Fruit growers on small hillside farms spray their trees many times a season. The driver of a tractor sprayer sits in the mist, and many old rows are too narrow and low for a tractor. They need a tracked orchard spraying robot: a low, unmanned air-blast sprayer that one person steers by radio from outside the mist. It drives along the row and covers the trees on both sides.

It works outdoors in rain, mud, dust and wet leaves, and carries corrosive spray mixes. It must cross soft ground and stones, and turn within the headland. A working day is 8 hours away from the mains, about half of it spraying. If the radio link or the control supply fails, or the operator commands a stop, travel and spraying must stop. A dead machine is towed out with a 2 t shackle. Dealers stock 48 V service equipment, so any electric traction supply must be 48 V.

The maker is a mid-sized farm-machinery works that forms, machines, welds and paints metal. Suppliers within a day's drive offer castings, forgings, plastic and rubber mouldings, engines, motors, hydraulics and electronics.

| Target | Value |
|---|---|
| Yearly volume | 300 |
| Spray liquid | 260 litres, 260 kg |
| Spray pressure at the pump | 25 bar |
| Tree height covered | 5 m |
| Speed on the level, full | at least 3 km/h |
| Straight climb, full | 15° |
| Length, width, height | at most 2,200, 1,050, 1,050 mm |
| Empty mass | at most 500 kg |
| Mean ground pressure, full | at most 30 kPa |
| Safety | ISO 4254-1, ISO 13857 |
| Manufacturing cost | at most 3,500 US dollars |

The designer's answer:

**What the hill and the mud ask**

I allow 450 kg for the empty machine, so full it weighs about 710 kg, or 6.97 kN. With rolling drag of a tenth of the weight, a 15° climb takes 6.97 × (0.259 + 0.097) = 2.5 kN. Bumps count as 3 g. The worst wheel case is half the machine on one wheel at 3 g, 10.4 kN.

Ground pressure sets the tracks. Two bands 150 mm wide with 900 mm between the end wheels give 6.97 / (2 × 0.15 × 0.9) = 26 kPa.

**Where the energy comes from**

The fan needs about 3.1 kW, the pump 1.7 and the tracks 1.2 along a level row. Four hours of spraying and four of driving come to about 29 kWh. At 150 Wh/kg that is a 190 kg battery, and at 120 dollars a kWh it eats the whole cost aim. A petrol engine of 8.1 kW wins.

Belting the tracks to that engine would tie travel to its 3,600 r/min, which the fan needs. So the engine drives the fan in line and the pump by belt, and a generator feeds a 48 V bus with two track motors. Four 12 V, 20 Ah lead-acid batteries buffer the bus; cost decides against lithium. A fifth starts the engine.

**Fan behind, tank ahead**

A fan at the nose would drive the machine through its own mist, so the fan sits at the tail. The engine stands ahead of it with its shaft in line, and the tank fills the front.

The height limit sizes the fan. The 518 mm impeller runs in a 526 mm duct, inside a nozzle plate and deflector wall of 676 mm, from 197 to 873 mm above the ground. A 700 mm fan with the same surround would reach about 1,055 mm.

I estimate 3.2 m³/s at 600 Pa. The air leaves through a 99 mm slot, open over about 268° at 338 mm radius, at roughly 20 m/s. A trough shuts the slot toward the ground.

**Keeping hands out of the blades**

Both sides of the impeller have a flat coil of 3 mm wire on 18 thin ribs. The inlet's gaps are 10 mm, with the impeller 83 mm behind the wire's outer face, where ISO 13857 asks 80. The outlet's gaps are 8 mm, with the blades about 48 mm away, where it asks 20. Any wider gap asks 100 and 80, so both coils must be drawn tighter by their winding tolerance. Ribs on edge cost less air than a perforated plate.

**Mixing and spraying**

The pump gives 35 l/min at 25 bar; 80 and 200 mm pulleys turn it at 1,440 r/min. Twelve 0.8 mm tips pass about 15 l/min. The other 20 return through six 2.5 mm jets along the tank floor: 20 l/min through 29.5 mm² is 11 m/s, which should keep powders stirred without a separate agitator; a trial with powder must show it.

The pump draws from a sump under the floor. A level switch there stops pump and travel when the sump runs dry.

**A tank without a mould**

A moulded plastic tank would resist the mix too, but it needs a mould before the first sale, and inserts for handles, sump and brackets. At 300 a year I cut and fold the tank from stainless 304: 1.5 mm shell, 2 mm flat ends, with a baffle between. The chassis and spray base are mostly laser-cut, folded and sawn S235, welded and then powder coated.

**Torque at the sprockets**

Seven teeth at 60 mm pitch give a pitch radius of 66.85 mm.

- Need on 15°: 2.5 kN / 2 × 66.85 mm = 83 N m a side.
- Need for a turn on the spot on firm turf, with a friction of 0.8: (0.8 × 6.97 × 0.9 / (4 × 0.75) + 0.35) kN × 66.85 mm = 135 N m a side.
- Given: 3.6 N m × 30 × 0.92 = 99 N m rated, 211 N m peak.
- Speed: 4,600 / 30 × 420 mm = 3.9 km/h.
- Holding: a 6 N m spring brake makes 180 N m through the 30:1 reducer; 15° needs 60.

The sprocket overhangs its bearings. Peak drive pull and slack-side tension come to about 4 kN, which puts 4 × 92 / 47 = 7.8 kN on the outer 6007 bearing, rated about 10 kN static.

**Wheels that follow stones**

Four road wheels fixed to the beam would leave one wheel on a stone to carry its side. I pair them on rocking bogies with 10° of swing each way. Motion ends when the rising wheel's spacers meet the beam, so no separate stop is needed.

The end wheels do not rock, and a road wheel at the end of its bogie's swing can take the 10.4 kN too. There each half acts 34.6 mm from the middle of its rocker plate: 180 N m on a 20 mm axle is 230 MPa, so the axles are C45, which yields at about 305.

Road and end wheels are one sand casting, twelve a machine, 3,600 a year. Carrier rollers and idlers share a second one. All run on 6204 bearings.

**Stopping when something fails**

The brakes close without current. The kill relay earths the magneto without current. The stop button has two contacts, each with its own relay. Downhill, surplus motor current goes into two resistors on the deflector wall, which the fan's air cools while the fan turns. With the fan still, 15° downhill feeds them up to 57 V × 14 A = 0.8 kW when the tank is full; how hot they get then must be worked out before release.

**Cables and hoses**

Most power leads run inside the chassis. Where cables pass through a plate, a grommet, gland or edge trim protects them. The control box has its glands on both ends and slides out through the front hatch. The spray hoses are 8 mm bore and bend no tighter than 50 mm. The pump slides 35 mm for its belt, so its suction hose is convoluted.

**Building it and getting back in**

1. Weld and coat chassis, spray base, tank, rails and bumper.
2. Fit motors, sprockets, wheels and tracks.
3. Build engine, pump, generator and fan on the spray base, and bolt it down as one module.
4. Fit tank, hoses, guard, rails and bumper.
5. Slide in batteries and control box, and shut the hatch.

The tank covers the deck, so batteries cannot lift out. They ride in a drawer that runs 975 mm forward, clear of the deck.

**Against the brief**

| Target | Verdict |
|---|---|
| 300 a year | To be tested: the processes suit it, but the shop's capacity is not worked out |
| 260 litres | Met: 895 mm × 0.3059 m² plus the sump is 274 litres, brimful. A tank 25 mm lower would hold 259 and miss by about a litre |
| 260 kg payload | To be tested, full, on rough ground |
| 25 bar | Met by the pump's rating |
| 5 m trees | To be tested |
| 3 km/h | Met: 3.9 |
| 15° climb | Met in torque, 83 of 99 N m; grip to be tested |
| Turn in the headland | Not shown: 135 N m is within the 211 peak but above the 99 rated, so the motors' heating is to be worked out |
| Size | Met: 1,921 × 933 × 937 mm, over bumper, axle ends and aerial |
| 500 kg empty | To be weighed: the first budget was 390 kg, the pieces add up to about 450 |
| 30 kPa | Met as a mean: 26 |
| 48 V | Met: four 12 V batteries in series |
| 2 t shackle | Its pin fits the eye's 22 mm hole; the pull is to be tested, with both brakes released by their hand levers |
| 8-hour day | To be tested, with refuelling; the generator's output at idle, where the fan is declutched, is to be worked out |
| Weather and corrosive mixes | To be tested |
| Stop on any failure | To be tested |
| ISO 13857 | Fan guard distances met at nominal gaps only; other openings to be checked |
| ISO 4254-1 | To be tested on the whole machine |
| 3,500 dollars | Not costed, which needs suppliers' prices and shop hours before release; petrol power, lead-acid batteries and the mould-free tank serve it |

What I accept, and what stays open:

- The air path takes an estimated 490 of the fan's 600 Pa, 180 of it in the guards.
- The engine's rocking frequency is estimated at 68 to 79 Hz, close to the 60 Hz it runs at. This is open: the spray base must be stiffened under the engine's feet.
- The engine must be bought with its shaft 110 mm above its feet; many of this size have 133.5. No supplier has confirmed one yet; without it the base must be redrawn.
- The bumper should yield near 3.2 kN, just above the 3.0 kN of rated thrust. At peak thrust, 6.3 kN, it bends, so its hoop and struts need stronger tube.
- A new pump or generator belt means unbolting the engine and sliding it 30 mm.
- Several control plugs look alike, so their leads are labelled. A swapped lead could steer the machine the wrong way or lift a brake, so each plug is also keyed to its own socket, which means more kinds of connector to stock.
- The bumper stands over the rear batteries when the drawer is out, so they come out sideways.
- There is no contents gauge. A sight tube must be added to show the 260 litres.

design.py (build123d, millimetres) builds the pieces and their assembly, and ends with product, the parts list, where each made piece names the folder of its shop programs. Its other words: bodies: what moves as one, the first standing still; joins: how the copies of a body hold; joints: a tree, each at 0 in the pose drawn; stops: copies that meet at the end of a range; couples: gears, screws, belts and cables; followers: pushed along until they touch; rolls: how it runs on the floor; cables: drawn only; order: each copy with the way it comes from, and how far; show: about six seconds of the product at work; along: threaded on before the wire is fixed; carries: the load of its use; yearly: how many are made in a year; spec: the ratings, loads, sizes and flows of such a product; drives: what moves each axis; tools: tool points with their payload. Part 1 of 5:

FILE: design.py
"""Tracked orchard air-blast sprayer, 260 litres, petrol-electric, radio-controlled.

x points to the nose, z up; x = 0 lies midway between the lower end wheels. The right-hand side is -y.
"""
import functools
import math

from build123d import *


# Track
TRACK_Y = 375  # half the gauge
TRACK_W, TRACK_BAND, TRACK_LUG, TRACK_PITCH, TRACK_LINKS = 150, 13, 10, 60, 45
CORD = 4  # the steel cord lies so deep in the band, and the pitch holds along it
CORE_L, CORE_W, CORE_H, CORE_SUNK = 17, 26, 6, 3  # the steel bars that the sprocket drives; they stand CORE_H proud of the band
TOOTH_WINDOW, FLANK_BEAD = (42, 24), (3, 7, 1.5)  # the moulded bead along each flank: from, to, height
HORN_H, HORN_T, TRACK_PHASE = 25, 14, 0.07

# Wheels
WHEEL_R, WHEEL_W, WHEEL_GROOVE, WHEEL_WALL = 65, 98, 58, 6
WHEEL_WEB = 9  # at the tread; it thickens toward the hub, and feeds the rim while the casting freezes
WHEEL_Z = TRACK_LUG + TRACK_BAND + WHEEL_R
WHEEL_PITCH = 3 * TRACK_PITCH
END_X, BOGIE_X, PIVOT_Z = 2.5 * WHEEL_PITCH, WHEEL_PITCH, 149
HUB_D, HUB_W, HUB_BORE = 60, 72, 41
WAIST_D, WAIST_W, WAIST_TAPER = 53, 32, 4  # the double wheel's hub between its bearing seats
WHEEL_BEARING, WHEEL_SEAT = (20, 47, 14), 46.98  # 6204-2RS in an N7 seat
SEAT_RELIEF = 0.4  # one seat is deeper, so that the axle nuts (100 N m) clamp the inner rings and never the balls
AXLE_D, AXLE_HOLE, AXLE_THREAD, AXLE_END = 19.96, 20.3, 16, 25
SPACER_D, SPACER_BORE, SPACER_ENTRY = 28, 20.5, 0.25  # a wheel goes between welded plates with this much room on each side
SHIELD_D, SHIELD_GAP, SHIELD_T = 45, 1, 3  # a flange on each outer spacer keeps grit and grass off the bearing's seal
CARRIER_X, CARRIER_Z, CARRIER_R, CARRIER_W, CARRIER_RIBS = 14, 232, 55, 22, 12
CARRIER_LUG_IN, CARRIER_LUG_W = 41, 42
IDLER_X, IDLER_Z = 533, 219  # where the cord of 45 links is taut

# Track beam and bogies
BEAM_T, BEAM_IN, BEAM_TOP, BEAM_LOW, EAR_Z = 5, 52, 177, 127, 70
BEAM_OUT = BEAM_IN + BEAM_T
MUD_SLOTS, MUD_SLOT_W = ((-330, -120), (-80, 112), (150, 330)), 44
BUSH_BORE, BUSH_D, BUSH_L, BUSH_FLANGE, BUSH_T, BOSS_D = 16, 22, 16, 28, 3, 32
ROCKER_T, ROCKER_HALF = 6, 118
BUSH_PRESS, ROCKER_PLAY, CLIP_PLAY, BULKHEAD_X = 0.04, 0.6, 0.8, 360
ROCKER_IN = BEAM_OUT + BUSH_T + ROCKER_PLAY
ROCKER_OUT = ROCKER_IN + ROCKER_T
PIN_D, PIN_HEAD, PIN_HEAD_T, PIN_TAIL, PIN_GROOVE = 15.95, 23, 3, 5, (15.2, 1.1)
BOGIE_ARM = (WHEEL_PITCH / 2, PIVOT_Z - WHEEL_Z)
# At about 10 degrees the spacers of the rising wheel meet the lower edges of the beam; the wheel is then 2.4 under its web, and turns freely
BOGIE_SWING = math.degrees(math.atan2(*BOGIE_ARM[::-1]) - math.asin((PIVOT_Z - BEAM_LOW + SHIELD_D / 2) / math.hypot(*BOGIE_ARM)))

# Tensioner
GUIDE, GUIDE_WALL, GUIDE_X = 40, 2, (260, 426)
NUT_BLOCK_T, SLIDE, SLIDE_X = 16, 35, 305
FORK_X, FORK_NOSE, STAY_X, STAY_T = 456, 30, 337, 6
YOKE_T = 12
TENSION_D, TENSION_PITCH, TENSION_L = 16, 2, 120
# Back to the guide, to take the track off; out until a new track gives no more. As the track wears, the screw has 36 more
TENSION_BACK, TENSION_OUT = GUIDE_X[1] - FORK_X, 8

# Track drive; along its axis z = 0 is the outer face of the drive plate
SPROCKET_X, SPROCKET_Z, SPROCKET_TEETH = -532, 225, 7
PITCH_R = SPROCKET_TEETH * TRACK_PITCH / (2 * math.pi)  # the cord runs on this circle
SPROCKET_TIP, SPROCKET_W, SPROCKET_RIB = 79, 20, (47, 54, 1)  # the ring rib on each face: from, to, height
SPROCKET_HUB_D, SPROCKET_HUB = 50, (-23, 25)
DRIVE_PLATE_T = 8
DRIVE_BEARING, DRIVE_SEAL = (35, 62, 14), (35, 52, 7)  # 6007 and its lip seal
HOUSING_D, HOUSING_L, HOUSING_SPIGOT, HOUSING_FLANGE, HOUSING_FLANGE_T, HOUSING_PCD = 78, 66, 11, 124, 10, 104
REDUCER_FLOOR = 12  # the spigot ends 1 short of it, so that the four screws always clamp the drive plate
INNER_BEARING_Z, OUTER_BEARING_Z, DRIVE_GROOVE, SLEEVE_PLAY = -4, 43, (65, 2.15), 0.1
SHAFT_END, SHAFT_COLLAR, SHAFT_IN, SLEEVE_D, SLEEVE_BORE = 30, 42, 48, 61.8, 56
SEAT_PRESS, END_THREAD, END_WASHER = 0.01, 22, (40, 8)  # bearing seats k5; M10 in each shaft's end
DRIVE_KEY = (8, 7, 40, 4)  # width, height, length, depth in the shaft
KEY_PLAY, KEY_TOP = 0.06, 0.3  # keyways in hubs are D10
REDUCER_L, MOTOR_D, MOTOR_L, BRAKE_D, BRAKE_L = 95, 130, 120, 103, 43
RATIO, MOTOR_RPM, MOTOR_NM, GEAR_EFFICIENCY = 30, 4600, 3.6, 0.92  # full torque up to 3200 rpm, and 1200 W from there on
RELEASE_L, RELEASE_DROP, RELEASE_SWING, RELEASE_PIN, RELEASE_YOKE = 130, 40, 8, 6, (115, 109, 12)  # the brake's hand lever

# Chassis
FRAME_Y, TUBE, TUBE_WALL = 280, 40, 3
POST_X, FRAME_X = (-345, 354), (-633, 617)
BEARER_H, BEARER_WALL, BEARER_X = 30, 2, (-620, POST_X[0], 160, POST_X[1], 604)
DECK_X, DECK_Y, DECK_Z, DECK_T, DECK_EDGE = (-648, 663), 440, 392, 3, 38
EDGE_TUBE_Y = 415
TIE_X, TIE_LOW, SLEEVE, BLOCK = -454, 153, (14, 2), 25  # the motor controllers drop out ahead of the tie
DECK_WINDOWS = {-520: (140, 440), -10: (260, 560), 257: (130, 560), 479: (200, 420)}  # between the bearers
REAR_GROMMET = (-60, 325)
HATCH_Y, HATCH_TOP, HATCH_LAP, HATCH_SCREW_Z, SILL = (-220, 180), 355, 20, (205, 338), 22
FRAME_TOP, FRAME_LOW = DECK_Z - DECK_T - BEARER_H, BEAM_LOW + TUBE
PANEL_T, TRAY_T, TRAY_Y, TRAY_LIP = 3, 2, 238, 25
FLOOR_Z = FRAME_LOW + TRAY_T
GROMMETS, GROMMET_HOLE = ((-244, 20), (-244, 55), (-244, 90)), 20

# Electrics
BATTERY, BATTERY_X, BATTERY_Y, BATTERIES, POLE_Y, POLE_H = (77, 181, 167), -250, -120, 5, 72, 6
PACK_X, PACK_L = BATTERY_X + (BATTERIES - 1) * BATTERY[0] / 2, BATTERIES * BATTERY[0]
STRAP_W, STRAP_T, STRAP_FOOT, STRAP_BOLT = 50, 4, 231, 218  # from the pack's middle
CRADLE_X, CRADLE_LIP, PACK_BOLT_Y, PACK_BOLT_Z = (-331, FRAME_X[1] + PANEL_T - PACK_X), 25, 70, 15  # the drawer reaches from the tie to the hatch
DRAWER_DEVICES = {"Starter fuse": 255, "Pack fuse": 310, "Battery plug": 590}
DRAWER_TRAVEL, GRIP_X, GRIP_W, GRIP_H, GRIP_D, GRIP_R = 975, 680, 120, 70, 10, 20
DRAWER_STOP_X, TAIL_WINDOW = FRAME_X[1] - DRAWER_TRAVEL - 3 - PACK_X, (45, 110, 10)
RUNNER_X, STRIP_W, STRIP_T, STRIP_Y, KERB, KERB_PLAY = (-330, 610), 20, 3, 75, (4, 12), 1
KEEPER_W, KEEPER_T, KEEPER_PLAY, KEEPER_Y = 50, 3, 1, -60
PAD_W, PAD_T, PAD_SQUEEZE = 20, 10, 3.5
LINER_T, LINER_GAP = 5, 3.4  # foam takes up the batteries' tolerance
BREAKER_AT, BREAKER_BODY, BREAKER_HOLES, BREAKER_PIVOT = (232, 295), 46, 66, -12
CHARGE_AT, CHARGE_D = (BREAKER_AT[0], 220), 20
CONTROLLER, CONTROLLER_Y, CONTROLLER_Z, CONTROLLER_HOLES = (60, 160, 90), 175, 293, 108
CONTROLLER_PLATE_T, CABLE_WINDOW = 5, (170, 80, 20)
BOX_X, BOX_Y, BOX, BOX_T, LID_PLAY = 380, 79, (320, 190, 105), 1.5, 0.8  # it stands beside the drawer
DRAWER_Z = FLOOR_Z + STRIP_T
BATTERY_TOP = DRAWER_Z + TRAY_T + BATTERY[2]
BOX_FEET = [(x, y) for x in (-138, 138) for y in (-72, 72)]
BOX_BOLTS = [(x, y) for x in (-100, 100) for y in (-45, 45)]
# end of the box, y and z: four for the signals, two for the motor controllers, two toward the main switch
GLANDS = [*[(-1, y, 67) for y in range(-54, 55, 36)], (-1, -74, 36), (-1, 74, 36), (1, 45, 67), (1, 70, 36)]
WALL_FUSES = {"Converter fuse": (-36, 22), "Fuse": (-36, 62)}  # outside, on the end that faces the hatch
CHASSIS_PLATE_Z, CHASSIS_PLATE_T = 12, 4
GASKET_T, GASKET_SQUEEZE, LID_SKIRT, LID_SCREW_X, LID_SCREW_Z = 6, 2, 26, 100, 92
GASKET, GASKET_WINDOW = (BOX[0] + 1, BOX[1] + 1), (BOX[0] - 24, BOX[1] - 24, 8)
BOARD, BOARD_T, BOARD_HOLES, BOARD_AT, STANDOFF = (110, 130), 1.6, (100, 120), (-50, 0), 10
OUTPUTS = ("contactor", "right brake", "left brake", "right valve", "left valve", "pump clutch", "ignition", "starter")
SOCKETS = {**{name: (-47, 13.5 * (k - 3.5)) for k, name in enumerate(OUTPUTS)}, "supply": (34, -57),
           "stop": (47, -20), "right controller": (47, -4), "left controller": (47, 10), "level": (47, 23), "receiver": (47, 36),
           "throttle": (47, 49), "bus": (28.5, 28)}  # places on the board
# place in the box, and span of the two screws
DEVICES = {"contactor": (85, 45, 72), "converter": (70, -45, 92), "receiver": (24, 45, 62)}
FUSE_SPAN, SHUNT_AT = 84, (-120, 190)

# Spray module
AXIS_Z = 535
BASE_X, BASE_Y, BASE_Z, BASE_T = (-692, -267), 320, 425, 4
LUG_X, LUG_W, LUG_L, GUSSET_Y = (-586, -382), 50, 32, 252
WALL_X, WALL_R, WALL_T, WALL_HOLE = BASE_X[0], 338, 3, 150
RIB_X, RIB_W, RIB_H, RIB_T = (-588, -401), 80, 28, 3
AIR_SLOT, ROD_D, ROD_R, ROD_ANGLES = 99, 10, 322, (18, 90, 162)
TROUGH_KNEE, TROUGH_EDGE = (100, 244), (241, 302)
PLATE_X = WALL_X - WALL_T - AIR_SLOT  # the nozzle plate's face toward the air slot
DUCT_D, DUCT_T, DUCT_L = 530, 2, 166
DUCT_X = PLATE_X - WALL_T - DUCT_L
DUCT_FLANGE_D, GRILLE_PCD, GRILLE_T = 590, 566, 2
# Each fan guard is a coil of round wire, welded on ribs that stand on edge. ISO 13857 asks 80 behind a gap of 10 and 20 behind one of 8;
# the impeller runs 83 behind the inlet's wire and 48 behind the outlet's. Together they take 180 of the fan's 600 Pa
WIRE_D, GUARD_RIBS, GRILLE_HUB_D, GRILLE_RIB_H, GRILLE_TOE, OUTLET_RIB_H, OUTLET_TAB = 3, 18, 50, 15, (12, 4), 10, 8
GRILLE_COIL, OUTLET_COIL = (23, 10, 38), (121.5, 8, 26)  # first radius, gap, half turns
CONE_R, CONE_L, CONE_T, CONE_BEND = 215, 110, 2, 8
CONE_X = WALL_X - WALL_T - CONE_L
FAN_BEARING = (25, 52, 15)  # 6205
FAN_HOUSING_D, FAN_HOUSING_L, FAN_FLANGE_D, FAN_FLANGE_T, FAN_PCD = 68, 67, 120, 12, 96
FAN_SEATS = (-4, 46)  # from the cone's nose
FAN_LIP, FAN_GROOVE, WEEP_HOLE, WEEP_Z = 45, (55, 2.15), 12, 96
FAN_SHIFT = 1.5  # by so much the housing can be set, to line the coupling up with the engine
FAN_END, FAN_COLLAR, FAN_SHAFT, FAN_KEY = 22, 31, (-62, 98), (6, 6, 22, 3.5)
FAN_SPACER_D, FAN_SPACER_FLANGE = 33, (48, 6)
COUPLING_D, COUPLING_HUB_L, COUPLING_GAP, JAW_L, JAW_BORE, JAW_ANGLE = 65, 27, 19, 17, 34, 40  # jaw coupling L099
CLUTCH_D, CLUTCH_HUB_D, CLUTCH_SHOES, DRUM_Z = 110, 44, (141, 159), (125, 160)
IMPELLER_HUB, IMPELLER_L, IMPELLER_AT, BLADES, TIP_GAP = 200, 64, -20, 9, 4
NOZZLE_R, NOZZLE_STEP, NOZZLE_LOW, NOZZLES = 300, 24, -44, 6
TEE_BACK, TEE_RUN, G_QUARTER = 21, 20, 13.16
# Each feed hose crosses the air slot under the trough, at this radius and angle, and rises along the wall to its valve;
# its loop is wide enough not to kink
FEED_R, FEED_ANGLE, FEED_NOTCH, FEED_X, FEED_TAIL_R, HOSE_R = 358, -64, (24, 18), -680, 180, 50
HOSE, RETURN_HOSE, SUCTION_HOSE = (13, 8), (23, 16), (33, 25)
ENGINE_X, ENGINE_SHAFT, ENGINE_SHAFT_L = -590, 25, 84
ENGINE_FEET = [(x, y) for x in (52, 138) for y in (-107, 107)]
CYLINDER_X, CYLINDER_TILT, CYLINDER_L, FILLER_AT = 81, 20, 298, (125, 20)
# Of the engine's 8.1 kW the fan takes 3.1, the pump 1.7, and the generator 1.2 along a level row, 2.9 at its limit
ENGINE_KEY, ENGINE_NM, ENGINE_RPM = (8, 7, 70, 4), 21.5, 3600
PULLEY_D, DYNAMO_PULLEY_D, PULLEY_X, PUMP_BELT_X, DYNAMO_BELT_X = 80, 112, (-635, -595), -624, -605
BELT_W, BELT_H, BELT_PITCH_H, BELT_ANGLE, GROOVE_DEPTH = 9.7, 8, 2, 38, 11  # section XPZ, ISO 4184
SMALL_PULLEY_D, SMALL_GROOVE_ANGLE = 80, 34  # ISO 4183: up to this diameter the groove is steeper
BELT_SLACK, BELT_TAKE_UP = 15, 20  # pump and generator slide so far in to lay a belt on, and so far out as it stretches
PUMP_Y, PUMP_PULLEY_D, PUMP_X, PUMP_HEAD_Y = 215, 200, -585, 140
PUMP_FEET, PUMP_FOOT_Y = [(x, y) for x in (25, 135) for y in (-43, 74)], (-73, 99)
DYNAMO_Y, DYNAMO_Z, DYNAMO_D, DYNAMO_X, DYNAMO_HOLES = 250, 731, 130, (-585, -420), 72
EAR_R, EAR_D, EAR_T, EAR_ANGLES = 90, 22, 16, (180, 235)  # the ears at the generator's pulley end, from the belt's line
# Stand, tie and belt shield are one frame on the base's ribs: the generator nods and sways on it at 90 Hz, against the engine's 60
STAND_W, STAND_DEEP, STAND_TOP, STAND_BACK_H, STAND_TIE_Z, STAND_TIE_LAP = 130, 60, 798, 245, (602, 652), 25
REGULATOR_AT, REGULATOR, REGULATOR_HOLES, REGULATOR_FINS = (-283, 210, 668), (110, 230, 16), (80, 200), (12, 2.5, 40)
UPRIGHT_Y, UPRIGHT_T, UPRIGHT_STAY_W, UPRIGHT_LAP = (105, 171), 5, 30, 25
RELAY_AT, RELAY_SPAN, RELAY_CASE = (sum(UPRIGHT_Y) / 2, 468), 44, (30, 30, 32)
RESISTOR, RESISTOR_SPAN, RESISTOR_Z = (335, 60, 30), 316, (726, 790)
VALVE_X, VALVE_HOLES, VALVE_IN_Y = -671, 100, 88

# Belt guard to ISO 4254-1: a shield that is welded ahead of the belts, and a cover that drops over them
COVER_X, COVER_T, COVER_RETURN = (-641.5, -594), 1.5, 60
COVER_Y, COVER_TOP, COVER_SLANT = (-68, 343), 810, (586, 205)  # the slant starts at this z, and ends at this y
BELT_SHIELD_X, BELT_SHIELD_Y, BELT_SHIELD_STEP = -592, (115, 327), 640  # it follows the crankcase
SHAFT_SLOT, DYNAMO_SLOT, TONGUE = 52, 34, (124, 45)
COVER_SCREWS, TONGUE_SCREWS = [(315, 460), (315, 660)], [(-52, 450), (52, 450)]

# Tank
TANK_X, TANK_Y, TANK_TOP, TANK_R, TANK_T = (-221, 678), 345, 851, 130, 1.5
TANK_FLOOR_T, TANK_FLANGE_Y, TANK_BOLT_Y, TANK_BOLT_X = 2, 372, 359, range(-146, 605, 250)
TANK_LOW, TANK_END_T = DECK_Z + TANK_FLOOR_T, 2
NOSE_L, NOSE_Y, NOSE_Z, NOSE_R = 157, 200, (553, 680), 35
BAFFLE_X = 150
LID_X, FILLER_D, LID_D, LID_PCD, LID_HINGE, LID_OPEN = 407, 280, 348, 324, (-192, 17), 110
SEAT_T = 2
RING_T, RING_SEAL = 4, (297, 3, 2.3)  # the O-ring's bore and cord, and its groove's depth
SUCTION_AT, RETURN_AT, TAIL_L, TAIL_COLLAR = (195, 510), (285, 620), 36, 6
SUMP_AT, SUMP, SUMP_WALL, SUMP_LOW, DRAIN_HOLE = (500, 80), 100, 2, 322, 18
DRAIN_Y, DRAIN_Z, LEVEL_AT = SUMP_AT[1] + 24, SUMP_LOW + 13, (SUMP_AT[1] - 24, SUMP_LOW + 20)  # side by side in the sump's front wall
NIPPLE_L, NIPPLE_IN, DRAIN_BORE, DRAIN_BALL = 120, 12, 15, (32, 25)  # the ball's place and diameter
HANGER_X, HANGER_W, HANGER_T, U_BOLT_D, U_BOLT_L = 648, 24, 6, 6, 28  # a U-bolt holds the drain next to its cock
DRIP_X, DRIP_W, DRIP_Z, DRIP_T = (440, 632), 120, 315, 1.5
# The sparge pipe lies along the tank's right side; its jets sweep the floor of both compartments, and one crosses the sump
SPARGE_Y, SPARGE_H, JETS, JET_X, JET_PITCH, JET_D, JET_DIP = -300, 35, 6, -60, 135, 2.5, 10
G_HALF, G_THREE_QUARTER, SOCKET_D, SOCKET_L, JET_R = 20.96, 26.44, 30, 18, 40
HANDLE_X, HANDLE_Z, HANDLE_W, HANDLE_DROP, HANDLE_ROD, HANDLE_OFF = (-52, 515), 637, 78, 35, 7, 7

# Guard, rails and bumper
GUARD_X, GUARD_Y, GUARD_Z, GUARD_T, GUARD_SHOULDER = (WALL_X, -178), 350, (686, 893), 1.5, (60, 52)
HEX_D, HEX_PITCH, HEX_COLUMNS, HEX_ROWS, HEX_FIRST = 20, 27, 18, 4, (25, 711)
GUARD_BRACKET, GUARD_SCREW_Y, BUFFER = (30, 560, 2), 260, (32, 9, 4)  # rubber buffers lie between the guard's skirts and the tank
STOP_AT, AERIAL_AT, FUEL_HOLE = (-290, 755), (-290, 270), 150
PIPE_D, PIPE_WALL, PIPE_R, STRUT_D = 25, 2, 55, 20
NOTCH_R, COPE = PIPE_D / 2 + 0.2, 5  # a notched end stops COPE short of the other tube's middle
RAIL_X, RAIL_TOP, RAIL_MID, FOOT, FOOT_HOLES = (-316, 612), 570, 467, (72, 36, 5), 52
BUMPER_Y, BUMPER_Z, BUMPER_KNEE, BUMPER_ANGLE, BUMPER_RISE, BUMPER_BAR, STRUT_Y = 270, 376, 91, 40, 228, 100, 170
BUMPER_PLATE, BUMPER_WALL, BUMPER_BOLT, BOLT_BESIDE = (630, 37, 8), 3, 10, 30  # a bolt stands so far beside its tube
BUMPER_BOLT_Y = [s * y for s in (-1, 1) for y in (STRUT_Y - BOLT_BESIDE, BUMPER_Y - BOLT_BESIDE, BUMPER_Y + BOLT_BESIDE)]
TOW_AT, TOW_D, TOW_HOLE, TOW_T = (690, 326), 48, 22, 10  # takes the pin of a 2 t shackle

# Fasteners: across flats or head diameter, head or nut height
HEX_HEAD = {6: (10, 4), 8: (13, 5.3), 16: (24, 10)}
HEX_NUT = {4: (7, 3.2), 5: (8, 4.7), 6: (10, 5.2), 8: (13, 6.8), 16: (24, 14.8)}
LOCK_NUT_H = {4: 5, 5: 6.2, 6: 7, 8: 9.2, 16: 19.6}
CAP_HEAD = {3: (5.5, 3), 4: (7, 4), 5: (8.5, 5), 6: (10, 6), 8: (13, 8)}
FLANGE_HEAD = {6: (10, 6.6, 14.2, 1.1), 8: (13, 8.1, 18, 1.2), 10: (15, 9.2, 22.3, 1.5)}  # also the flange's diameter and edge
WELD_NUT = {6: (10, 5), 8: (14, 6.5), 10: (17, 8)}
BLIND_NUT = {4: (6.4, 7.1, 5.4, 5.2), 6: (11.1, 9.6, 8.7, 7.8)}  # body, height, neck, depth of the thread
WIDE_HOLE = 11  # for M8 bolts that join one welded group to another
CLEAR = {3: 3.4, 4: 4.5, 5: 5.5, 6: 6.6, 8: 9, 10: 11}
TAP_DRILL, TAPPED_L = {8: 6.8, 10: 8.5}, {8: 16, 10: 20}

CUT = Mode.SUBTRACT
UP = (Align.CENTER, Align.CENTER, Align.MIN)
X, Y, Z = Vector(1, 0, 0), Vector(0, 1, 0), Vector(0, 0, 1)


# ---- Features that many pieces share

def polar(r, angle):
    return r * math.cos(math.radians(angle)), r * math.sin(math.radians(angle))


def at(origin, z_dir=Z, x_dir=None):
    """A place: its z axis along z_dir."""
    z_dir = Vector(z_dir)
    return Plane(origin, x_dir or (Y if abs(z_dir.normalized().X) > 0.9 else X), z_dir).location


def on_side(v, side):
    """A point or way of the left side, taken to that side."""
    return Vector(v.X, side * v.Y, v.Z)


def across(x):
    """The plane across the machine at x, sketched in y and z."""
    return Plane.YZ.offset(x)


def side_on(y):
    """The upright plane at y, sketched in x and z; it extrudes toward -y."""
    return Plane.XZ.offset(-y)


def block(x, y, z, r=0, about=Axis.Z, mode=Mode.ADD):
    """A box between limits, its edges along one axis rounded."""
    box = Solid.make_box(x[1] - x[0], y[1] - y[0], z[1] - z[0], Plane((x[0], y[0], z[0])))
    add(box.fillet(r, box.edges().filter_by(about)) if r else box, mode=mode)


def boss(d, start, way, length, mode=Mode.ADD):
    """A round boss, or with CUT a bore."""
    add(Solid.make_cylinder(d / 2, length, Plane(start, z_dir=way)), mode=mode)


def holes(d, points):
    """Holes in the sketch that is being drawn."""
    with Locations(*points):
        Circle(d / 2, mode=CUT)


def round_corners(sketch, radius, points):
    fillet([sketch.vertices().sort_by_distance((*p, 0))[0] for p in points], radius)


def turned(outline):
    """A solid of revolution about z from (radius, z) corners; a third number rounds its corner."""
    with BuildPart() as body:
        with BuildSketch(Plane.XZ) as section:
            Polygon(*[corner[:2] for corner in outline], align=None)
            for r, z, *rounding in outline:
                if rounding:
                    round_corners(section, *rounding, [(r, z)])
        revolve(axis=Axis.Z)
    return body.part


def ring(d, bore, length, start=0):
    return turned([(bore / 2, start), (d / 2, start), (d / 2, start + length), (bore / 2, start + length)])


def folded(points, t, r=None):
    """The section of a folded sheet: one face runs along points, the metal lies to its left, r is the inside radius."""
    r, line = r or t, [Vector(*p) for p in points]
    left = [Z.cross((b - a).normalized()) for a, b in zip(line, line[1:])]
    mitres = [left[0], *((a + b) / (1 + a.dot(b)) for a, b in zip(left, left[1:])), left[-1]]
    back = [p + m * t for p, m in zip(line, mitres)]
    with BuildSketch() as section:
        Polygon(*[(p.X, p.Y) for p in line + back[::-1]], align=None)
        for k in range(1, len(line) - 1):
            outer, inner = (line[k], back[k]) if left[k - 1].cross(left[k]).Z > 0 else (back[k], line[k])
            round_corners(section, r + t, [(outer.X, outer.Y)])
            round_corners(section, r, [(inner.X, inner.Y)])
    return section.sketch


def route(points, r):
    with BuildLine() as path:
        FilletPolyline(*points, radius=r)
    return path.wire()


def pipe(points, r, d, bore):
    """Tube or hose along straights and bends of radius r."""
    with BuildPart() as tube:
        with BuildSketch(Plane(points[0], z_dir=Vector(points[1]) - Vector(points[0]))):
            Circle(d / 2)
            Circle(bore / 2, mode=CUT)
        sweep(path=route(points, r))
    return tube.part


def box_tube(w, h, wall, length):
    """A length of hollow section along z."""
    with BuildPart() as tube:
        with BuildSketch():
            RectangleRounded(w, h, 2 * wall)
            RectangleRounded(w - 2 * wall, h - 2 * wall, wall, mode=CUT)
        extrude(amount=length)
    return tube.part


def keyway(key, shaft, z):
    """Cuts a round-ended keyway into the +x side of the shaft that is being built."""
    add(parallel_key(key).moved(at((shaft / 2 - key[3], 0, z), X, Z)), mode=CUT)


def keyed_bore(key, shaft, start, length):
    """Cuts a bore along z, with its keyway toward +x, into the hub that is being built."""
    width, height, _, depth = key
    boss(shaft, (0, 0, start), Z, length, CUT)
    half = (width + KEY_PLAY) / 2
    block((0, shaft / 2 + height - depth + KEY_TOP), (-half, half), (start, start + length), mode=CUT)


def wrap(circles, grow=0):
    """The taut loop round (x, y, radius) circles that are listed anticlockwise."""
    leave = []
    for (x0, y0, r0), (x1, y1, r1) in zip(circles, circles[1:] + circles[:1]):
        leave.append(math.degrees(math.atan2(y1 - y0, x1 - x0) - math.acos((r0 - r1) / math.hypot(x1 - x0, y1 - y0))))
    edges = []
    for k, (x, y, r) in enumerate(circles):
        x1, y1, r1 = circles[(k + 1) % len(circles)]
        turn = (leave[k] - leave[k - 1]) % 360
        arc = [Vector(x, y) + Vector(*polar(r + grow, leave[k] - turn * f)) for f in (1, 0.5, 0)]
        edges += [Edge.make_three_point_arc(*arc), Edge.make_line(arc[-1], Vector(x1, y1) + Vector(*polar(r1 + grow, leave[k])))]
    return Wire(edges)


# ---- Standard parts

def hexagon(flats, height, start=0):
    with BuildPart() as prism:
        with BuildSketch(Plane.XY.offset(start)):
            RegularPolygon(flats / 2, 6, major_radius=False)
        extrude(amount=height)
        c = 0.06 * flats
        add(turned([(0, start), (flats * 0.49, start), (flats * 0.6, start + 1.4 * c), (flats * 0.6, start + height - 1.4 * c),
                    (flats * 0.49, start + height), (0, start + height)]), mode=Mode.INTERSECT)
    return prism.part


def shank(d, length):
    return turned([(0, 0), (0, -length), (d / 2 - 0.5, -length), (d / 2, 0.5 - length), (d / 2, 0)])


@functools.cache
def hex_bolt(d, length):  # ISO 4017
    with BuildPart() as bolt:
        add(hexagon(*HEX_HEAD[d]))
        add(shank(d, length))
    return bolt.part


@functools.cache
def cap_screw(d, length):  # ISO 4762
    head, height = CAP_HEAD[d]
    with BuildPart() as screw:
        Cylinder(head / 2, height, align=UP)
        with BuildSketch(Plane.XY.offset(height)):
            RegularPolygon(0.4 * d, 6, major_radius=False)
        extrude(amount=-0.55 * d, mode=CUT)
        add(shank(d, length))
    return screw.part


@functools.cache
def button_screw(d, length):  # ISO 7380
    with BuildPart() as screw:
        add(turned([(0, 0), (0.875 * d, 0), (0.875 * d, 0.1 * d), (0.7 * d, 0.36 * d), (0.4 * d, 0.55 * d), (0, 0.55 * d)]))
        with BuildSketch(Plane.XY.offset(0.55 * d)):
            RegularPolygon(d / 3, 6, major_radius=False)
        extrude(amount=-0.35 * d, mode=CUT)
        add(shank(d, length))
    return screw.part


@functools.cache
def nut(d, locking=True):  # ISO 7040 with its nylon collar, or ISO 4032
    flats, height = HEX_NUT[d]
    with BuildPart() as body:
        add(hexagon(flats, height))
        if locking:
            add(turned([(0, height), (0.47 * flats, height), (0.4 * flats, LOCK_NUT_H[d]), (0, LOCK_NUT_H[d])]))
        Hole(d / 2)
    return body.part


@functools.cache
def parallel_key(key):  # DIN 6885 A
    width, height, length, _ = key
    with BuildPart() as body:
        with BuildSketch():
            SlotOverall(length, width)
        extrude(amount=height)
    return body.part


def bearing_rings(size):
    bore, outside, width = size
    race = bore + 0.32 * (outside - bore)
    return ring(race, bore, width), ring(outside, race + 0.6, width)


def circlip(outside, inside, t, gap):
    with BuildPart() as clip:
        add(ring(outside, inside, t))
        block((-gap / 2, gap / 2), (-outside, 0), (0, t), mode=CUT)
    return clip.part


@functools.cache
def flange_bolt(d, length):  # DIN 6921, ribbed under its flange
    flats, height, flange, edge = FLANGE_HEAD[d]
    with BuildPart() as bolt:
        add(hexagon(flats, height - 1, 1))
        add(turned([(0, 0), (flange / 2, 0), (flange / 2, edge), (0.45 * flats, 2.2 * edge), (0, 2.2 * edge)]))
        add(shank(d, length))
    return bolt.part


@functools.cache
def weld_nut(d):  # DIN 928
    flats, height = WELD_NUT[d]
    with BuildPart() as body:
        Box(flats, flats, height, align=UP)
        chamfer(body.edges().filter_by(Axis.Z), 0.08 * flats)
        Hole(d / 2)
    return body.part


def weld_stud(d, length):  # ISO 13918 PT
    r = d / 2
    return turned([(0, 0), (r + 0.75, 0), (r + 0.75, 1), (r, 1), (r, length - 0.4), (r - 0.4, length), (0, length)])


def clinch_stud(d, length):
    return turned([(0, 0), (d / 2, 0), (d / 2, length - 0.5), (d / 2 - 0.5, length), (0, length)])


def shoulder_screw():  # shoulder 6 x 3.2, M5
    with BuildPart() as screw:
        add(shank(5, 5))
        Cylinder(3, 3.2, align=UP)
        boss(10, (0, 0, 3.2), Z, 4.5)
        with BuildSketch(Plane.XY.offset(7.7)):
            RegularPolygon(1.5, 6, major_radius=False)
        extrude(amount=-2.5, mode=CUT)
    return screw.part


def clinch_nut():  # M6
    return turned([(3, -0.9), (4.35, -0.9), (4.35, 0), (5.5, 0), (5.5, 4), (3, 4)])


def blind_nut(d):  # self-clinching, with a closed end; the undercut into which the sheet flows is not drawn
    body, height, neck, deep = BLIND_NUT[d]
    return turned([(d / 2, -1.4), (neck / 2, -1.4), (neck / 2, 0), (body / 2, 0), (body / 2, height), (0, height), (0, deep), (d / 2, deep)])


def barb(d, start, way, length):
    """Adds a hose tail with two barbs to the part that is being built."""
    r = d / 2
    teeth = [corner for z in (length - 14, length - 7) for corner in ((r, z), (r + 0.4, z), (r - 0.1, z + 6.5))]
    add(turned([(0, 0), (r, 0), *teeth, (r - 0.5, length), (0, length)]).moved(at(start, way)))


def hose_clamp(d):
    with BuildPart() as clamp:
        add(ring(d + 1.4, d, 9))
        block((d / 2 + 0.2, d / 2 + 8), (-7, 7), (0, 9), 2, Axis.Y)
        boss(7, (d / 2 + 4.5, 7, 4.5), Y, 5)
    return clamp.part


# ---- Track and running gear; y = 0 is the middle of a track

def track_loop(grow=0):
    """The inside of the track, starting on top of the carrier roller."""
    return wrap([(CARRIER_X, CARRIER_Z, CARRIER_R + CORE_H), (SPROCKET_X, SPROCKET_Z, PITCH_R - CORD),
                 (-END_X, WHEEL_Z, WHEEL_R), (END_X, WHEEL_Z, WHEEL_R), (IDLER_X, IDLER_Z, CARRIER_R + CORE_H)], grow)


@functools.cache
def track_links(phase=0.0):
    """A place on the track's inside at each link, one pitch apart along the cord: x along it, z inward."""
    cord = Plane.XZ * track_loop(CORD)
    shares = [(k + phase + TRACK_PHASE) / TRACK_LINKS for k in range(TRACK_LINKS)]
    return [at(cord @ s, (cord % s).cross(Y), cord % s) * Pos(0, 0, CORD) for s in shares]


def sprocket_phase():
    """The angle at which a core bar lies in the sprocket."""
    bar = min((link.position for link in track_links()), key=lambda p: p.X)
    return math.degrees(math.atan2(bar.Z - SPROCKET_Z, bar.X - SPROCKET_X))


def make_track():
    with BuildPart() as core:  # steel bar between its two guide horns
        with BuildSketch(side_on(CORE_W / 2)):
            with BuildLine():
                ThreePointArc((-CORE_L / 2, 0), (0, CORE_H), (CORE_L / 2, 0))
                Polyline((CORE_L / 2, 0), (CORE_L / 2, -CORE_SUNK), (-CORE_L / 2, -CORE_SUNK), (-CORE_L / 2, 0))
            make_face()
        extrude(amount=CORE_W, dir=-Y)
        for y in (-CORE_W / 2, CORE_W / 2 + HORN_T):
            with BuildSketch(side_on(y)):
                Polygon((-14, -4), (14, -4), (8, HORN_H), (-8, HORN_H), align=None)
            extrude(amount=HORN_T)
    flank = TRACK_W / 2 - FLANK_BEAD[2]
    with BuildPart() as lug:
        with BuildSketch(side_on(flank)):
            Polygon((-19, 5 - TRACK_BAND), (-7, -TRACK_BAND - TRACK_LUG), (7, -TRACK_BAND - TRACK_LUG), (19, 5 - TRACK_BAND), align=None)
        extrude(amount=flank - CORE_W / 2 - 2)
    with BuildPart() as track:
        for inner, outer, proud in ((0, TRACK_BAND, 0), FLANK_BEAD):
            with BuildSketch(Plane.XZ):
                add(Face(track_loop(outer), [track_loop(inner)]))
            extrude(amount=flank + proud, both=True)
        with Locations(*track_links(0.5)):  # windows for the sprocket's teeth
            Box(*TOOTH_WINDOW, 4 * TRACK_BAND, mode=CUT)
        with Locations(*track_links()):
            add(core.part)
        with Locations(*track_links(0.25), *[link * Rot(0, 0, 180) for link in track_links(0.75)]):  # staggered tread
            add(lug.part)
        block((-END_X * 2, END_X * 2), (-TRACK_W, TRACK_W), (-TRACK_LUG, 0), mode=CUT)
    return track.part


def seat_floor(way):
    return HUB_W / 2 - WHEEL_BEARING[2] - SEAT_RELIEF * (way < 0)


def hub_bore():
    """The bore of every wheel: a 6204 seat at each end, each with a lead-in."""
    seat, end = WHEEL_SEAT / 2, HUB_W / 2
    half = lambda way: [(r, way * z) for r, z in ((HUB_BORE / 2, seat_floor(way)), (seat, seat_floor(way)), (seat, end - 0.5), (seat + 0.5, end))]
    return half(-1)[::-1] + half(1)


def wheel_outline():
    """Half of the double wheel, from the hub's spot face round the dish and the tread into the groove."""
    edge, web, rim = WHEEL_W / 2, WHEEL_GROOVE / 2, WHEEL_R - WHEEL_WALL
    dish = web + WHEEL_WEB
    return [(HUB_D / 2 + 1, HUB_W / 2), (HUB_D / 2 + 1, dish), (rim - 4, dish), (rim - 0.5, dish + 3), (rim, edge),
            (WHEEL_R - 1, edge), (WHEEL_R, edge - 1), (WHEEL_R, web), (HUB_D / 2 + 4, web - 1), (HUB_D / 2, web - 5),
            (HUB_D / 2, WAIST_W / 2 + WAIST_TAPER), (WAIST_D / 2, WAIST_W / 2)]


def make_wheel():
    with BuildPart() as wheel:
        with BuildSketch(Plane.XZ):
            Polygon(*hub_bore(), *wheel_outline(), *[(r, -z) for r, z in wheel_outline()[::-1]], align=None)
        revolve(axis=Axis.Z)
    return wheel.part


def carrier_outline():
    edge = CARRIER_W / 2
    return [(HUB_D / 2 - 1.5, HUB_W / 2), (HUB_D / 2, 7), (HUB_D / 2 + 3, 4), (CARRIER_R - 10, 4), (CARRIER_R - 7, 6), (CARRIER_R - 6, edge), (CARRIER_R, edge)]


def carrier_ribs():
    with BuildPart() as ribs:
        with BuildSketch(across(HUB_D / 2 - 3)):
            Polygon((-2.5, 0), (-2, -8), (2, -8), (2.5, 0), (2, 8), (-2, 8), align=None)
        extrude(amount=CARRIER_R - HUB_D / 2)
    return [ribs.part.rotate(Axis.Z, 360 * k / CARRIER_RIBS) for k in range(CARRIER_RIBS)]


def make_carrier_roller():
    """Runs on the track's core bars, between the horns; the idler is the same casting."""
    with BuildPart() as roller:
        with BuildSketch(Plane.XZ):
            Polygon(*hub_bore(), *carrier_outline(), *[(r, -z) for r, z in carrier_outline()[::-1]], align=None)
        revolve(axis=Axis.Z)
        add(carrier_ribs())
    return roller.part


def axle(outer):
    """An axle for side plates whose outer faces lie at +-outer, with an M16 thread at each end."""
    r, thread, end = AXLE_D / 2, AXLE_THREAD / 2, outer + AXLE_END
    half = [(r, outer - 2), (r - 1, outer - 1), (thread, outer - 1), (thread, end - 1.5), (thread - 1.5, end), (0, end)]
    return turned([(x, -z) for x, z in half[::-1]] + half)


def make_wheel_axle():
    return axle(BEAM_OUT)


def make_bogie_axle():
    return axle(ROCKER_OUT)


def make_carrier_axle():
    return axle(CARRIER_LUG_IN + BEAM_T)


def make_hub_spacer():
    return ring(SPACER_D, SPACER_BORE, HUB_W - 2 * WHEEL_BEARING[2])


SPACER_L = {"Wheel": BEAM_IN - HUB_W / 2 - SPACER_ENTRY, "Bogie": ROCKER_IN - HUB_W / 2, "Carrier": CARRIER_LUG_IN - HUB_W / 2 - SPACER_ENTRY}


def shield_spacer(length, flange_end):
    """Its nose bears on the inner ring alone; its flange covers the seal."""
    with BuildPart() as spacer:
        Cylinder(SPACER_D / 2, length, align=UP)
        boss(SHIELD_D, (0, 0, SHIELD_GAP), Z, flange_end - SHIELD_GAP)
        Hole(SPACER_BORE / 2)
    return spacer.part


def make_wheel_spacer():
    return shield_spacer(SPACER_L["Wheel"], SHIELD_GAP + SHIELD_T)


def make_bogie_spacer():  # thick all along: it is the bogie's stop
    return shield_spacer(SPACER_L["Bogie"], SPACER_L["Bogie"])


def make_carrier_spacer():
    return shield_spacer(SPACER_L["Carrier"], SPACER_L["Carrier"])


def make_track_beam():
    bend = BEAM_TOP - 2 * BEAM_T
    horn = IDLER_Z - GUIDE / 2 - 0.5  # carries the idler's fork
    throats = [(-END_X + 42, BEAM_LOW), (END_X - 38, BEAM_LOW)]
    with BuildSketch() as flange:
        Polygon((-END_X, bend), (-END_X - 37, 105), (-END_X - 37, EAR_Z), (-END_X + 30, EAR_Z),
                throats[0], throats[1], (END_X - 26, EAR_Z), (END_X + 46, EAR_Z),
                (END_X + 67, 120), (END_X + 67, horn), (END_X + 32, horn), (END_X + 8, BEAM_TOP - 2),
                (END_X + 8, bend - 4), (END_X, bend - 4), (END_X, bend), align=None)
        round_corners(flange, 40, throats)
        round_corners(flange, 4, [(-END_X - 37, EAR_Z), (-END_X + 30, EAR_Z), (END_X - 26, EAR_Z), (END_X + 46, EAR_Z), (END_X + 67, horn)])
        holes(AXLE_HOLE, [(-END_X, WHEEL_Z), (END_X, WHEEL_Z)])
        holes(BUSH_D, [(-BOGIE_X, PIVOT_Z), (BOGIE_X, PIVOT_Z)])
    with BuildPart() as beam:
        with BuildSketch(across(-END_X)):
            add(folded([(BEAM_OUT, bend - 1), (BEAM_OUT, BEAM_TOP), (-BEAM_OUT, BEAM_TOP), (-BEAM_OUT, bend - 1)], BEAM_T))
            with Locations((0, bend)):
                Rectangle(3 * BEAM_OUT, 2, align=(Align.CENTER, Align.MAX), mode=CUT)
        extrude(amount=2 * END_X)
        with BuildSketch(side_on(BEAM_OUT), side_on(-BEAM_IN)):
            add(flange.sketch)
        extrude(amount=BEAM_T)
        with BuildSketch(Plane.XY.offset(BEAM_TOP)):
            for start, end in MUD_SLOTS:
                with Locations(((start + end) / 2, 0)):
                    SlotOverall(end - start, MUD_SLOT_W)
        extrude(amount=-BEAM_T, mode=CUT)
    return beam.part


def make_pivot_boss():
    return ring(BOSS_D, BUSH_D, 2 * BEAM_IN)


def make_beam_bulkhead():  # takes a cross tube's moment to both flanges
    with BuildPart() as bulkhead:
        with BuildSketch() as outline:
            Rectangle(2 * BEAM_IN, BEAM_TOP - BEAM_T - BEAM_LOW, align=(Align.CENTER, Align.MIN))
            chamfer(outline.vertices().group_by(Axis.Y)[-1], BEAM_T + 1)
        extrude(amount=BEAM_T)
    return bulkhead.part


def make_pivot_bush():
    r, tail = (BUSH_D + BUSH_PRESS) / 2, BUSH_T - BUSH_L
    return turned([(BUSH_BORE / 2, tail), (r - 0.5, tail), (r, tail + 0.5), (r, 0), (BUSH_FLANGE / 2, 0), (BUSH_FLANGE / 2, BUSH_T), (BUSH_BORE / 2, BUSH_T)])


def make_pivot_pin():
    r, clip, tip, (floor, width) = PIN_D / 2, -ROCKER_OUT - CLIP_PLAY, -ROCKER_OUT - PIN_TAIL, PIN_GROOVE  # the groove takes a DIN 471 circlip 16 x 1
    return turned([(0, tip), (r - 1, tip), (r, tip + 1), (r, clip - width), (floor / 2, clip - width), (floor / 2, clip), (r, clip), (r, ROCKER_OUT),
                   (PIN_HEAD / 2, ROCKER_OUT), (PIN_HEAD / 2, ROCKER_OUT + PIN_HEAD_T - 0.5),
                   (PIN_HEAD / 2 - 0.5, ROCKER_OUT + PIN_HEAD_T), (0, ROCKER_OUT + PIN_HEAD_T)])


def make_rocker():
    drop = WHEEL_Z - PIVOT_Z
    toes = [(s * ROCKER_HALF, drop - 20) for s in (-1, 1)]
    with BuildPart() as rocker:
        with BuildSketch() as outline:
            Polygon(*toes, (ROCKER_HALF, drop + 20), (0, 30), (-ROCKER_HALF, drop + 20), align=None)
            round_corners(outline, 30, [(0, 30)])
            round_corners(outline, 6, toes + [(s * ROCKER_HALF, drop + 20) for s in (-1, 1)])
            holes(124, [(0, drop - 40)])  # the arch between the wheels
            holes(AXLE_HOLE, [(s * WHEEL_PITCH / 2, drop) for s in (-1, 1)])
            holes(BUSH_BORE, [(0, 0)])
        extrude(amount=ROCKER_T)
    return rocker.part

def make_carrier_lug():
    with BuildPart() as lug:
        with BuildSketch() as outline:
            with Locations((0, BEAM_TOP - CARRIER_Z)):
                Rectangle(CARRIER_LUG_W, CARRIER_Z - BEAM_TOP + 19, align=(Align.CENTER, Align.MIN))
            fillet(outline.vertices().group_by(Axis.Y)[-1], 8)
            holes(AXLE_HOLE, [(0, 0)])
        extrude(amount=BEAM_T)
    return lug.part


def make_tensioner_guide():
    return box_tube(GUIDE, GUIDE, GUIDE_WALL, GUIDE_X[1] - GUIDE_X[0])


def make_tensioner_nut_block():
    with BuildPart() as plate:
        with BuildSketch():
            RectangleRounded(GUIDE, GUIDE, 2 * GUIDE_WALL)
            holes(TENSION_D, [(0, 0)])
        extrude(amount=NUT_BLOCK_T)
    return plate.part


def make_tensioner_stay():
    rise = IDLER_Z - BEAM_TOP - 4
    with BuildPart() as stay:
        with BuildSketch():
            Polygon((0, 0), (96, 0), (81, rise), (-15, rise), align=None)
        extrude(amount=STAY_T)
    return stay.part


def make_tensioner_slide():
    with BuildPart() as slide:
        with BuildSketch():
            RectangleRounded(SLIDE, SLIDE, 3)
        extrude(amount=FORK_X - SLIDE_X)
    return slide.part


def make_idler_fork():
    back = FORK_X - IDLER_X
    with BuildPart() as fork:
        with BuildSketch():
            add(folded([(FORK_NOSE, BEAM_OUT), (back, BEAM_OUT), (back, -BEAM_OUT), (FORK_NOSE, -BEAM_OUT)], BEAM_T))
        extrude(amount=GUIDE / 2, both=True)
        fillet(fork.edges().filter_by(Axis.Y).group_by(Axis.X)[-1], 5)
        boss(AXLE_HOLE, (0, -BEAM_OUT, 0), Y, 2 * BEAM_OUT, CUT)
    return fork.part


def make_fork_yoke():  # stiffens the fork's back against the track's pull
    with BuildPart() as yoke:
        Box(2 * (BEAM_IN - BEAM_T), GUIDE, YOKE_T, align=UP)
    return yoke.part


# ---- Track drive; z runs outward along the sprocket's axis

SPROCKET_AT = TRACK_Y - FRAME_Y
SHAFT_OUT = SPROCKET_AT + SPROCKET_HUB[1] - 1
HOUSING_BOLTS = [polar(HOUSING_PCD / 2, a) for a in range(45, 360, 90)]
SPROCKET_KEY_Z, REDUCER_KEY_Z = SPROCKET_AT + 1, -REDUCER_FLOOR - SHAFT_IN / 2
SLEEVE_L = OUTER_BEARING_Z - INNER_BEARING_Z - DRIVE_BEARING[2] - SLEEVE_PLAY


def sprocket_outline():
    """Seven teeth with rounded tips, a seat for a core bar toward +x, and three windows between the spokes."""
    root, step = PITCH_R - CORD - CORE_H, 360 / SPROCKET_TEETH
    with BuildSketch() as outline:
        with BuildLine():
            for k in range(SPROCKET_TEETH):
                gap, mid = k * step, (k + 0.5) * step
                ThreePointArc(polar(root + 5, gap - 10), polar(root, gap), polar(root + 5, gap + 10))
                Line(polar(root + 5, gap + 10), polar(SPROCKET_TIP - 4, mid - 6))
                ThreePointArc(polar(SPROCKET_TIP - 4, mid - 6), polar(SPROCKET_TIP, mid), polar(SPROCKET_TIP - 4, mid + 6))
                Line(polar(SPROCKET_TIP - 4, mid + 6), polar(root + 5, gap + step - 10))
        make_face()
        for angle in (60, 180, 300):
            SlotArc(CenterArc((0, 0), 37, angle - 33, 66), 16, mode=CUT)
    return outline.sketch


def sprocket_blank(low, high):
    """The casting, parted in the middle of its teeth, with a hub from low to high."""
    r, side, (inner, outer, proud) = SPROCKET_HUB_D / 2, SPROCKET_W / 2, SPROCKET_RIB
    rib = [(inner, side - proud), (inner + 2 * proud, side + proud), (outer - 2 * proud, side + proud), (outer, side - proud)]
    with BuildPart() as blank:
        extrude(sprocket_outline(), amount=side, both=True, taper=1.5)
        add(turned(rib + [(x, -z) for x, z in rib[::-1]]))
        add(turned([(0, low), (r + 0.025 * low, low), (r, -side, 3), (r + 3.5, -side), (r + 3.5, side), (r, side, 3), (r - 0.025 * high, high), (0, high)]))
    return blank.part


def make_sprocket():
    low, high = SPROCKET_HUB
    with BuildPart() as sprocket:
        add(sprocket_blank(low, high))
        keyed_bore(DRIVE_KEY, SHAFT_END, low, high - low)
    return sprocket.part


def drive_shaft_outline():
    seat, end, inner = (DRIVE_BEARING[0] + SEAT_PRESS) / 2, SHAFT_END / 2 - 0.01, -REDUCER_FLOOR
    first, shoulder, last = inner - SHAFT_IN, SPROCKET_AT + SPROCKET_HUB[0], SHAFT_OUT
    return [(0, first), (end - 1, first), (end, first + 1), (end, inner), (seat - 0.5, inner),
            (seat, inner + 0.5), (seat, INNER_BEARING_Z + DRIVE_BEARING[2]), (SHAFT_COLLAR / 2, INNER_BEARING_Z + DRIVE_BEARING[2]),
            (SHAFT_COLLAR / 2, OUTER_BEARING_Z), (seat, OUTER_BEARING_Z), (seat, shoulder - 2),
            (seat - 0.7, shoulder), (end, shoulder), (end, last - 1), (end - 1, last), (0, last)]


def make_drive_shaft():
    with BuildPart() as shaft:
        add(turned(drive_shaft_outline()))
        keyway(DRIVE_KEY, SHAFT_END, SPROCKET_KEY_Z)
        keyway(DRIVE_KEY, SHAFT_END, REDUCER_KEY_Z)
        boss(10, (0, 0, SHAFT_OUT), -Z, END_THREAD, CUT)
    return shaft.part


def make_end_washer():
    return ring(END_WASHER[0], CLEAR[10], END_WASHER[1])


def make_bearing_sleeve():  # between the outer rings
    return ring(SLEEVE_D, SLEEVE_BORE, SLEEVE_L)


def make_axle_housing():
    r, seat, seal, lip = HOUSING_D / 2, DRIVE_BEARING[1] / 2, DRIVE_SEAL[1] / 2, OUTER_BEARING_Z + DRIVE_BEARING[2]
    groove, clip = DRIVE_GROOVE[0] / 2, INNER_BEARING_Z - DRIVE_GROOVE[1]
    with BuildPart() as housing:  # the groove takes a DIN 472 circlip 62 x 2
        add(turned([(seat + 0.5, -HOUSING_SPIGOT), (r - 0.55, -HOUSING_SPIGOT), (r - 0.05, 0.5 - HOUSING_SPIGOT),
                    (r - 0.05, 0), (HOUSING_FLANGE / 2, 0), (HOUSING_FLANGE / 2, HOUSING_FLANGE_T), (r, HOUSING_FLANGE_T),
                    (r, HOUSING_L - 1), (r - 1, HOUSING_L), (seal + 0.5, HOUSING_L),
                    (seal, HOUSING_L - 0.5), (seal, lip), (seat, lip),
                    (seat, INNER_BEARING_Z), (groove, INNER_BEARING_Z), (groove, clip), (seat, clip), (seat, 0.5 - HOUSING_SPIGOT)]))
        with PolarLocations(HOUSING_PCD / 2, 4, 45):
            Hole(CLEAR[8] / 2)
    return housing.part


# The travel unit is bought whole: planetary gearbox, brushless motor with Hall sensors, spring brake with hand release
REDUCER_BACK = -DRIVE_PLATE_T - REDUCER_L
MOTOR_BACK = REDUCER_BACK - MOTOR_L
OUTPUT_BACK = REDUCER_BACK + 30
RELEASE_Z = MOTOR_BACK - BRAKE_L / 2


def make_reducer_case():
    face, r = -DRIVE_PLATE_T, HOUSING_FLANGE / 2
    with BuildPart() as case:
        add(turned([(HOUSING_D / 2, face), (r, face), (r, face - 20), (r - 5, face - 22), (r - 5, REDUCER_BACK + 12),
                    (r, REDUCER_BACK + 10), (r, REDUCER_BACK), (12.2, REDUCER_BACK), (12.2, OUTPUT_BACK - 1),
                    (45.5, OUTPUT_BACK - 1), (45.5, OUTPUT_BACK + 17), (25.1, OUTPUT_BACK + 17), (25.1, -REDUCER_FLOOR - 1),
                    (27, -REDUCER_FLOOR - 1), (27, -REDUCER_FLOOR), (HOUSING_D / 2, -REDUCER_FLOOR)]))
        with Locations((0, 0, face)), PolarLocations(HOUSING_PCD / 2, 4, 45):
            Hole(4, 18)
    return case.part


def make_reducer_output():
    with BuildPart() as output:  # planet carrier with its hollow shaft
        boss(90, (0, 0, OUTPUT_BACK), Z, 16)
        boss(50, (0, 0, OUTPUT_BACK), Z, -REDUCER_FLOOR - 1 - OUTPUT_BACK)
        keyed_bore(DRIVE_KEY, SHAFT_END, -REDUCER_FLOOR - SHAFT_IN, SHAFT_IN)
    return output.part


def make_motor_stator():
    r = MOTOR_D / 2
    with BuildPart() as stator:
        boss(MOTOR_D - 12, (0, 0, MOTOR_BACK), Z, MOTOR_L)
        with Locations(*[(0, 0, z) for z in (MOTOR_BACK, REDUCER_BACK - 12)]):
            Cylinder(r, 12, align=UP)
        with Locations((0, 0, MOTOR_BACK + 12)), PolarLocations(r - 5, 20):  # cooling ribs
            Box(9, 3, MOTOR_L - 24, align=UP)
        boss(24.2, (0, 0, MOTOR_BACK), Z, MOTOR_L, CUT)
        boss(66, (0, 0, MOTOR_BACK + 22), Z, MOTOR_L - 44, CUT)
    return stator.part


def make_motor_rotor():
    with BuildPart() as rotor:
        boss(24, (0, 0, MOTOR_BACK - 20), Z, OUTPUT_BACK - 0.5 - MOTOR_BACK + 20)
        boss(64, (0, 0, MOTOR_BACK + 24), Z, MOTOR_L - 48)  # magnets
        boss(78, (0, 0, MOTOR_BACK - 7.8), Z, 7.6)  # brake disc
    return rotor.part


def make_motor_brake():
    with BuildPart() as brake:
        boss(BRAKE_D, (0, 0, MOTOR_BACK), -Z, BRAKE_L)
        for way in (Y, -Y):  # the hand release's pivots
            boss(RELEASE_PIN + 4, (0, 0, RELEASE_Z), way, RELEASE_YOKE[1] / 2 - 0.4)
            boss(RELEASE_PIN, (0, 0, RELEASE_Z), way, RELEASE_YOKE[0] / 2 + 1)
        boss(82, (0, 0, MOTOR_BACK), -Z, 8, CUT)
        boss(31, (0, 0, MOTOR_BACK), -Z, BRAKE_L, CUT)
    return brake.part


def make_brake_lever():
    """Pushed toward the machine's middle it lifts the brake and latches, so that a dead machine can be towed at a slow walk."""
    outside, inside, width = RELEASE_YOKE
    with BuildPart() as lever:
        add(ring(outside, inside, width, RELEASE_Z - width / 2))
        split(bisect_by=across(-width / 2))
        boss(RELEASE_PIN + 0.1, (0, -outside, RELEASE_Z), Y, 2 * outside, CUT)
        add(turned([(0, outside / 2 - 2), (4, outside / 2 - 2), (4, RELEASE_L - 22), (7, RELEASE_L - 22),
                    (8, RELEASE_L, 4), (0, RELEASE_L)]).moved(at((0, 0, RELEASE_Z), X)))
    return lever.part


# ---- Chassis

def make_cross_tube():
    return box_tube(TUBE, TUBE, TUBE_WALL, 2 * (TRACK_Y - BEAM_OUT))


def make_drive_tie():  # holds the drive plates against the tracks' pull
    return box_tube(TUBE, TUBE, TUBE_WALL, 2 * (FRAME_Y - DRIVE_PLATE_T))


def make_post():
    return box_tube(TUBE, TUBE, TUBE_WALL, FRAME_TOP - FRAME_LOW)


BEARER_L, SLEEVE_HOLE = 2 * EDGE_TUBE_Y - TUBE, SLEEVE[0] + 0.25


def make_bearer():
    with BuildPart() as tube:
        add(box_tube(TUBE, BEARER_H, BEARER_WALL, BEARER_L))
        for s in (-1, 1):
            boss(SLEEVE_HOLE, (0, -BEARER_H, BEARER_L / 2 + s * TANK_BOLT_Y), Y, 2 * BEARER_H, CUT)
    return tube.part


EDGE_TUBE_X = (DECK_X[0] + 8, DECK_X[1] - 8)
FOOT_BOLTS = [(x + s * FOOT_HOLES / 2, side * EDGE_TUBE_Y) for side in (-1, 1) for x in RAIL_X for s in (-1, 1)]
TANK_BOLTS = [(x, side * TANK_BOLT_Y) for x in TANK_BOLT_X for side in (-1, 1)]
LUG_BOLTS = [(x, side * (BASE_Y + LUG_L / 2 + 2)) for side in (-1, 1) for x in LUG_X]
BEARER_BOLTS = [p for p in TANK_BOLTS if p[0] in BEARER_X]
DECK_NUTS = LUG_BOLTS + [p for p in TANK_BOLTS if p not in BEARER_BOLTS]
BUMPER_BOLT_Z = DECK_Z - 20


def make_edge_tube():
    with BuildPart() as tube:
        add(box_tube(BEARER_H, TUBE, BEARER_WALL, EDGE_TUBE_X[1] - EDGE_TUBE_X[0]))
        for x, _ in FOOT_BOLTS[:4]:
            boss(SLEEVE_HOLE, (-BEARER_H, 0, x - EDGE_TUBE_X[0]), X, 2 * BEARER_H, CUT)
    return tube.part


def make_crush_sleeve():  # a rail's bolt clamps this, and not the tube's walls
    return ring(SLEEVE[0], SLEEVE[0] - 2 * SLEEVE[1], BEARER_H)


def tapped_from_top(d, length):
    """Cuts a thread two diameters deep, and its drilled hole right through, into the bar that is being built."""
    boss(TAP_DRILL[d], (0, 0, 0), Z, length, CUT)
    boss(d, (0, 0, length), -Z, TAPPED_L[d], CUT)


def make_bearer_insert():
    with BuildPart() as insert:
        Cylinder(SLEEVE[0] / 2, BEARER_H, align=UP)
        tapped_from_top(8, BEARER_H)
    return insert.part


BLOCK_X = BEARER_X[-1] + TUBE / 2
BLOCK_L = DECK_X[1] - DECK_T - BLOCK_X


def make_bumper_block():  # leads the bumper's load past the deck's edge into the front bearer
    with BuildPart() as bar:
        Box(BLOCK, BLOCK, BLOCK_L, align=UP)
        tapped_from_top(BUMPER_BOLT, BLOCK_L)
    return bar.part


def behind_skirt(*below):
    """Corners of a plate, in x and z, that fills the room between the front bearer and the deck's edge, and goes on below it."""
    skirt, top = BLOCK_X + BLOCK_L, DECK_Z - DECK_T
    return [(skirt, DECK_Z - DECK_EDGE - 2), (skirt, top - 5), (skirt - 5, top), (BLOCK_X, top), (BLOCK_X, FRAME_TOP), *below]


def make_tow_eye():
    (x, z), r = TOW_AT, TOW_D / 2
    heel, nose = (BLOCK_X + 30, z - r), [(x + r, z - r), (x + r, DECK_Z - DECK_EDGE - 2)]
    with BuildPart() as eye:
        with BuildSketch() as outline:
            Polygon(*behind_skirt((BLOCK_X + 5, HATCH_TOP + 1), heel, *nose), align=None)
            round_corners(outline, r - 2, [heel, *nose])
            holes(TOW_HOLE, [TOW_AT])
        extrude(amount=TOW_T)
    return eye.part
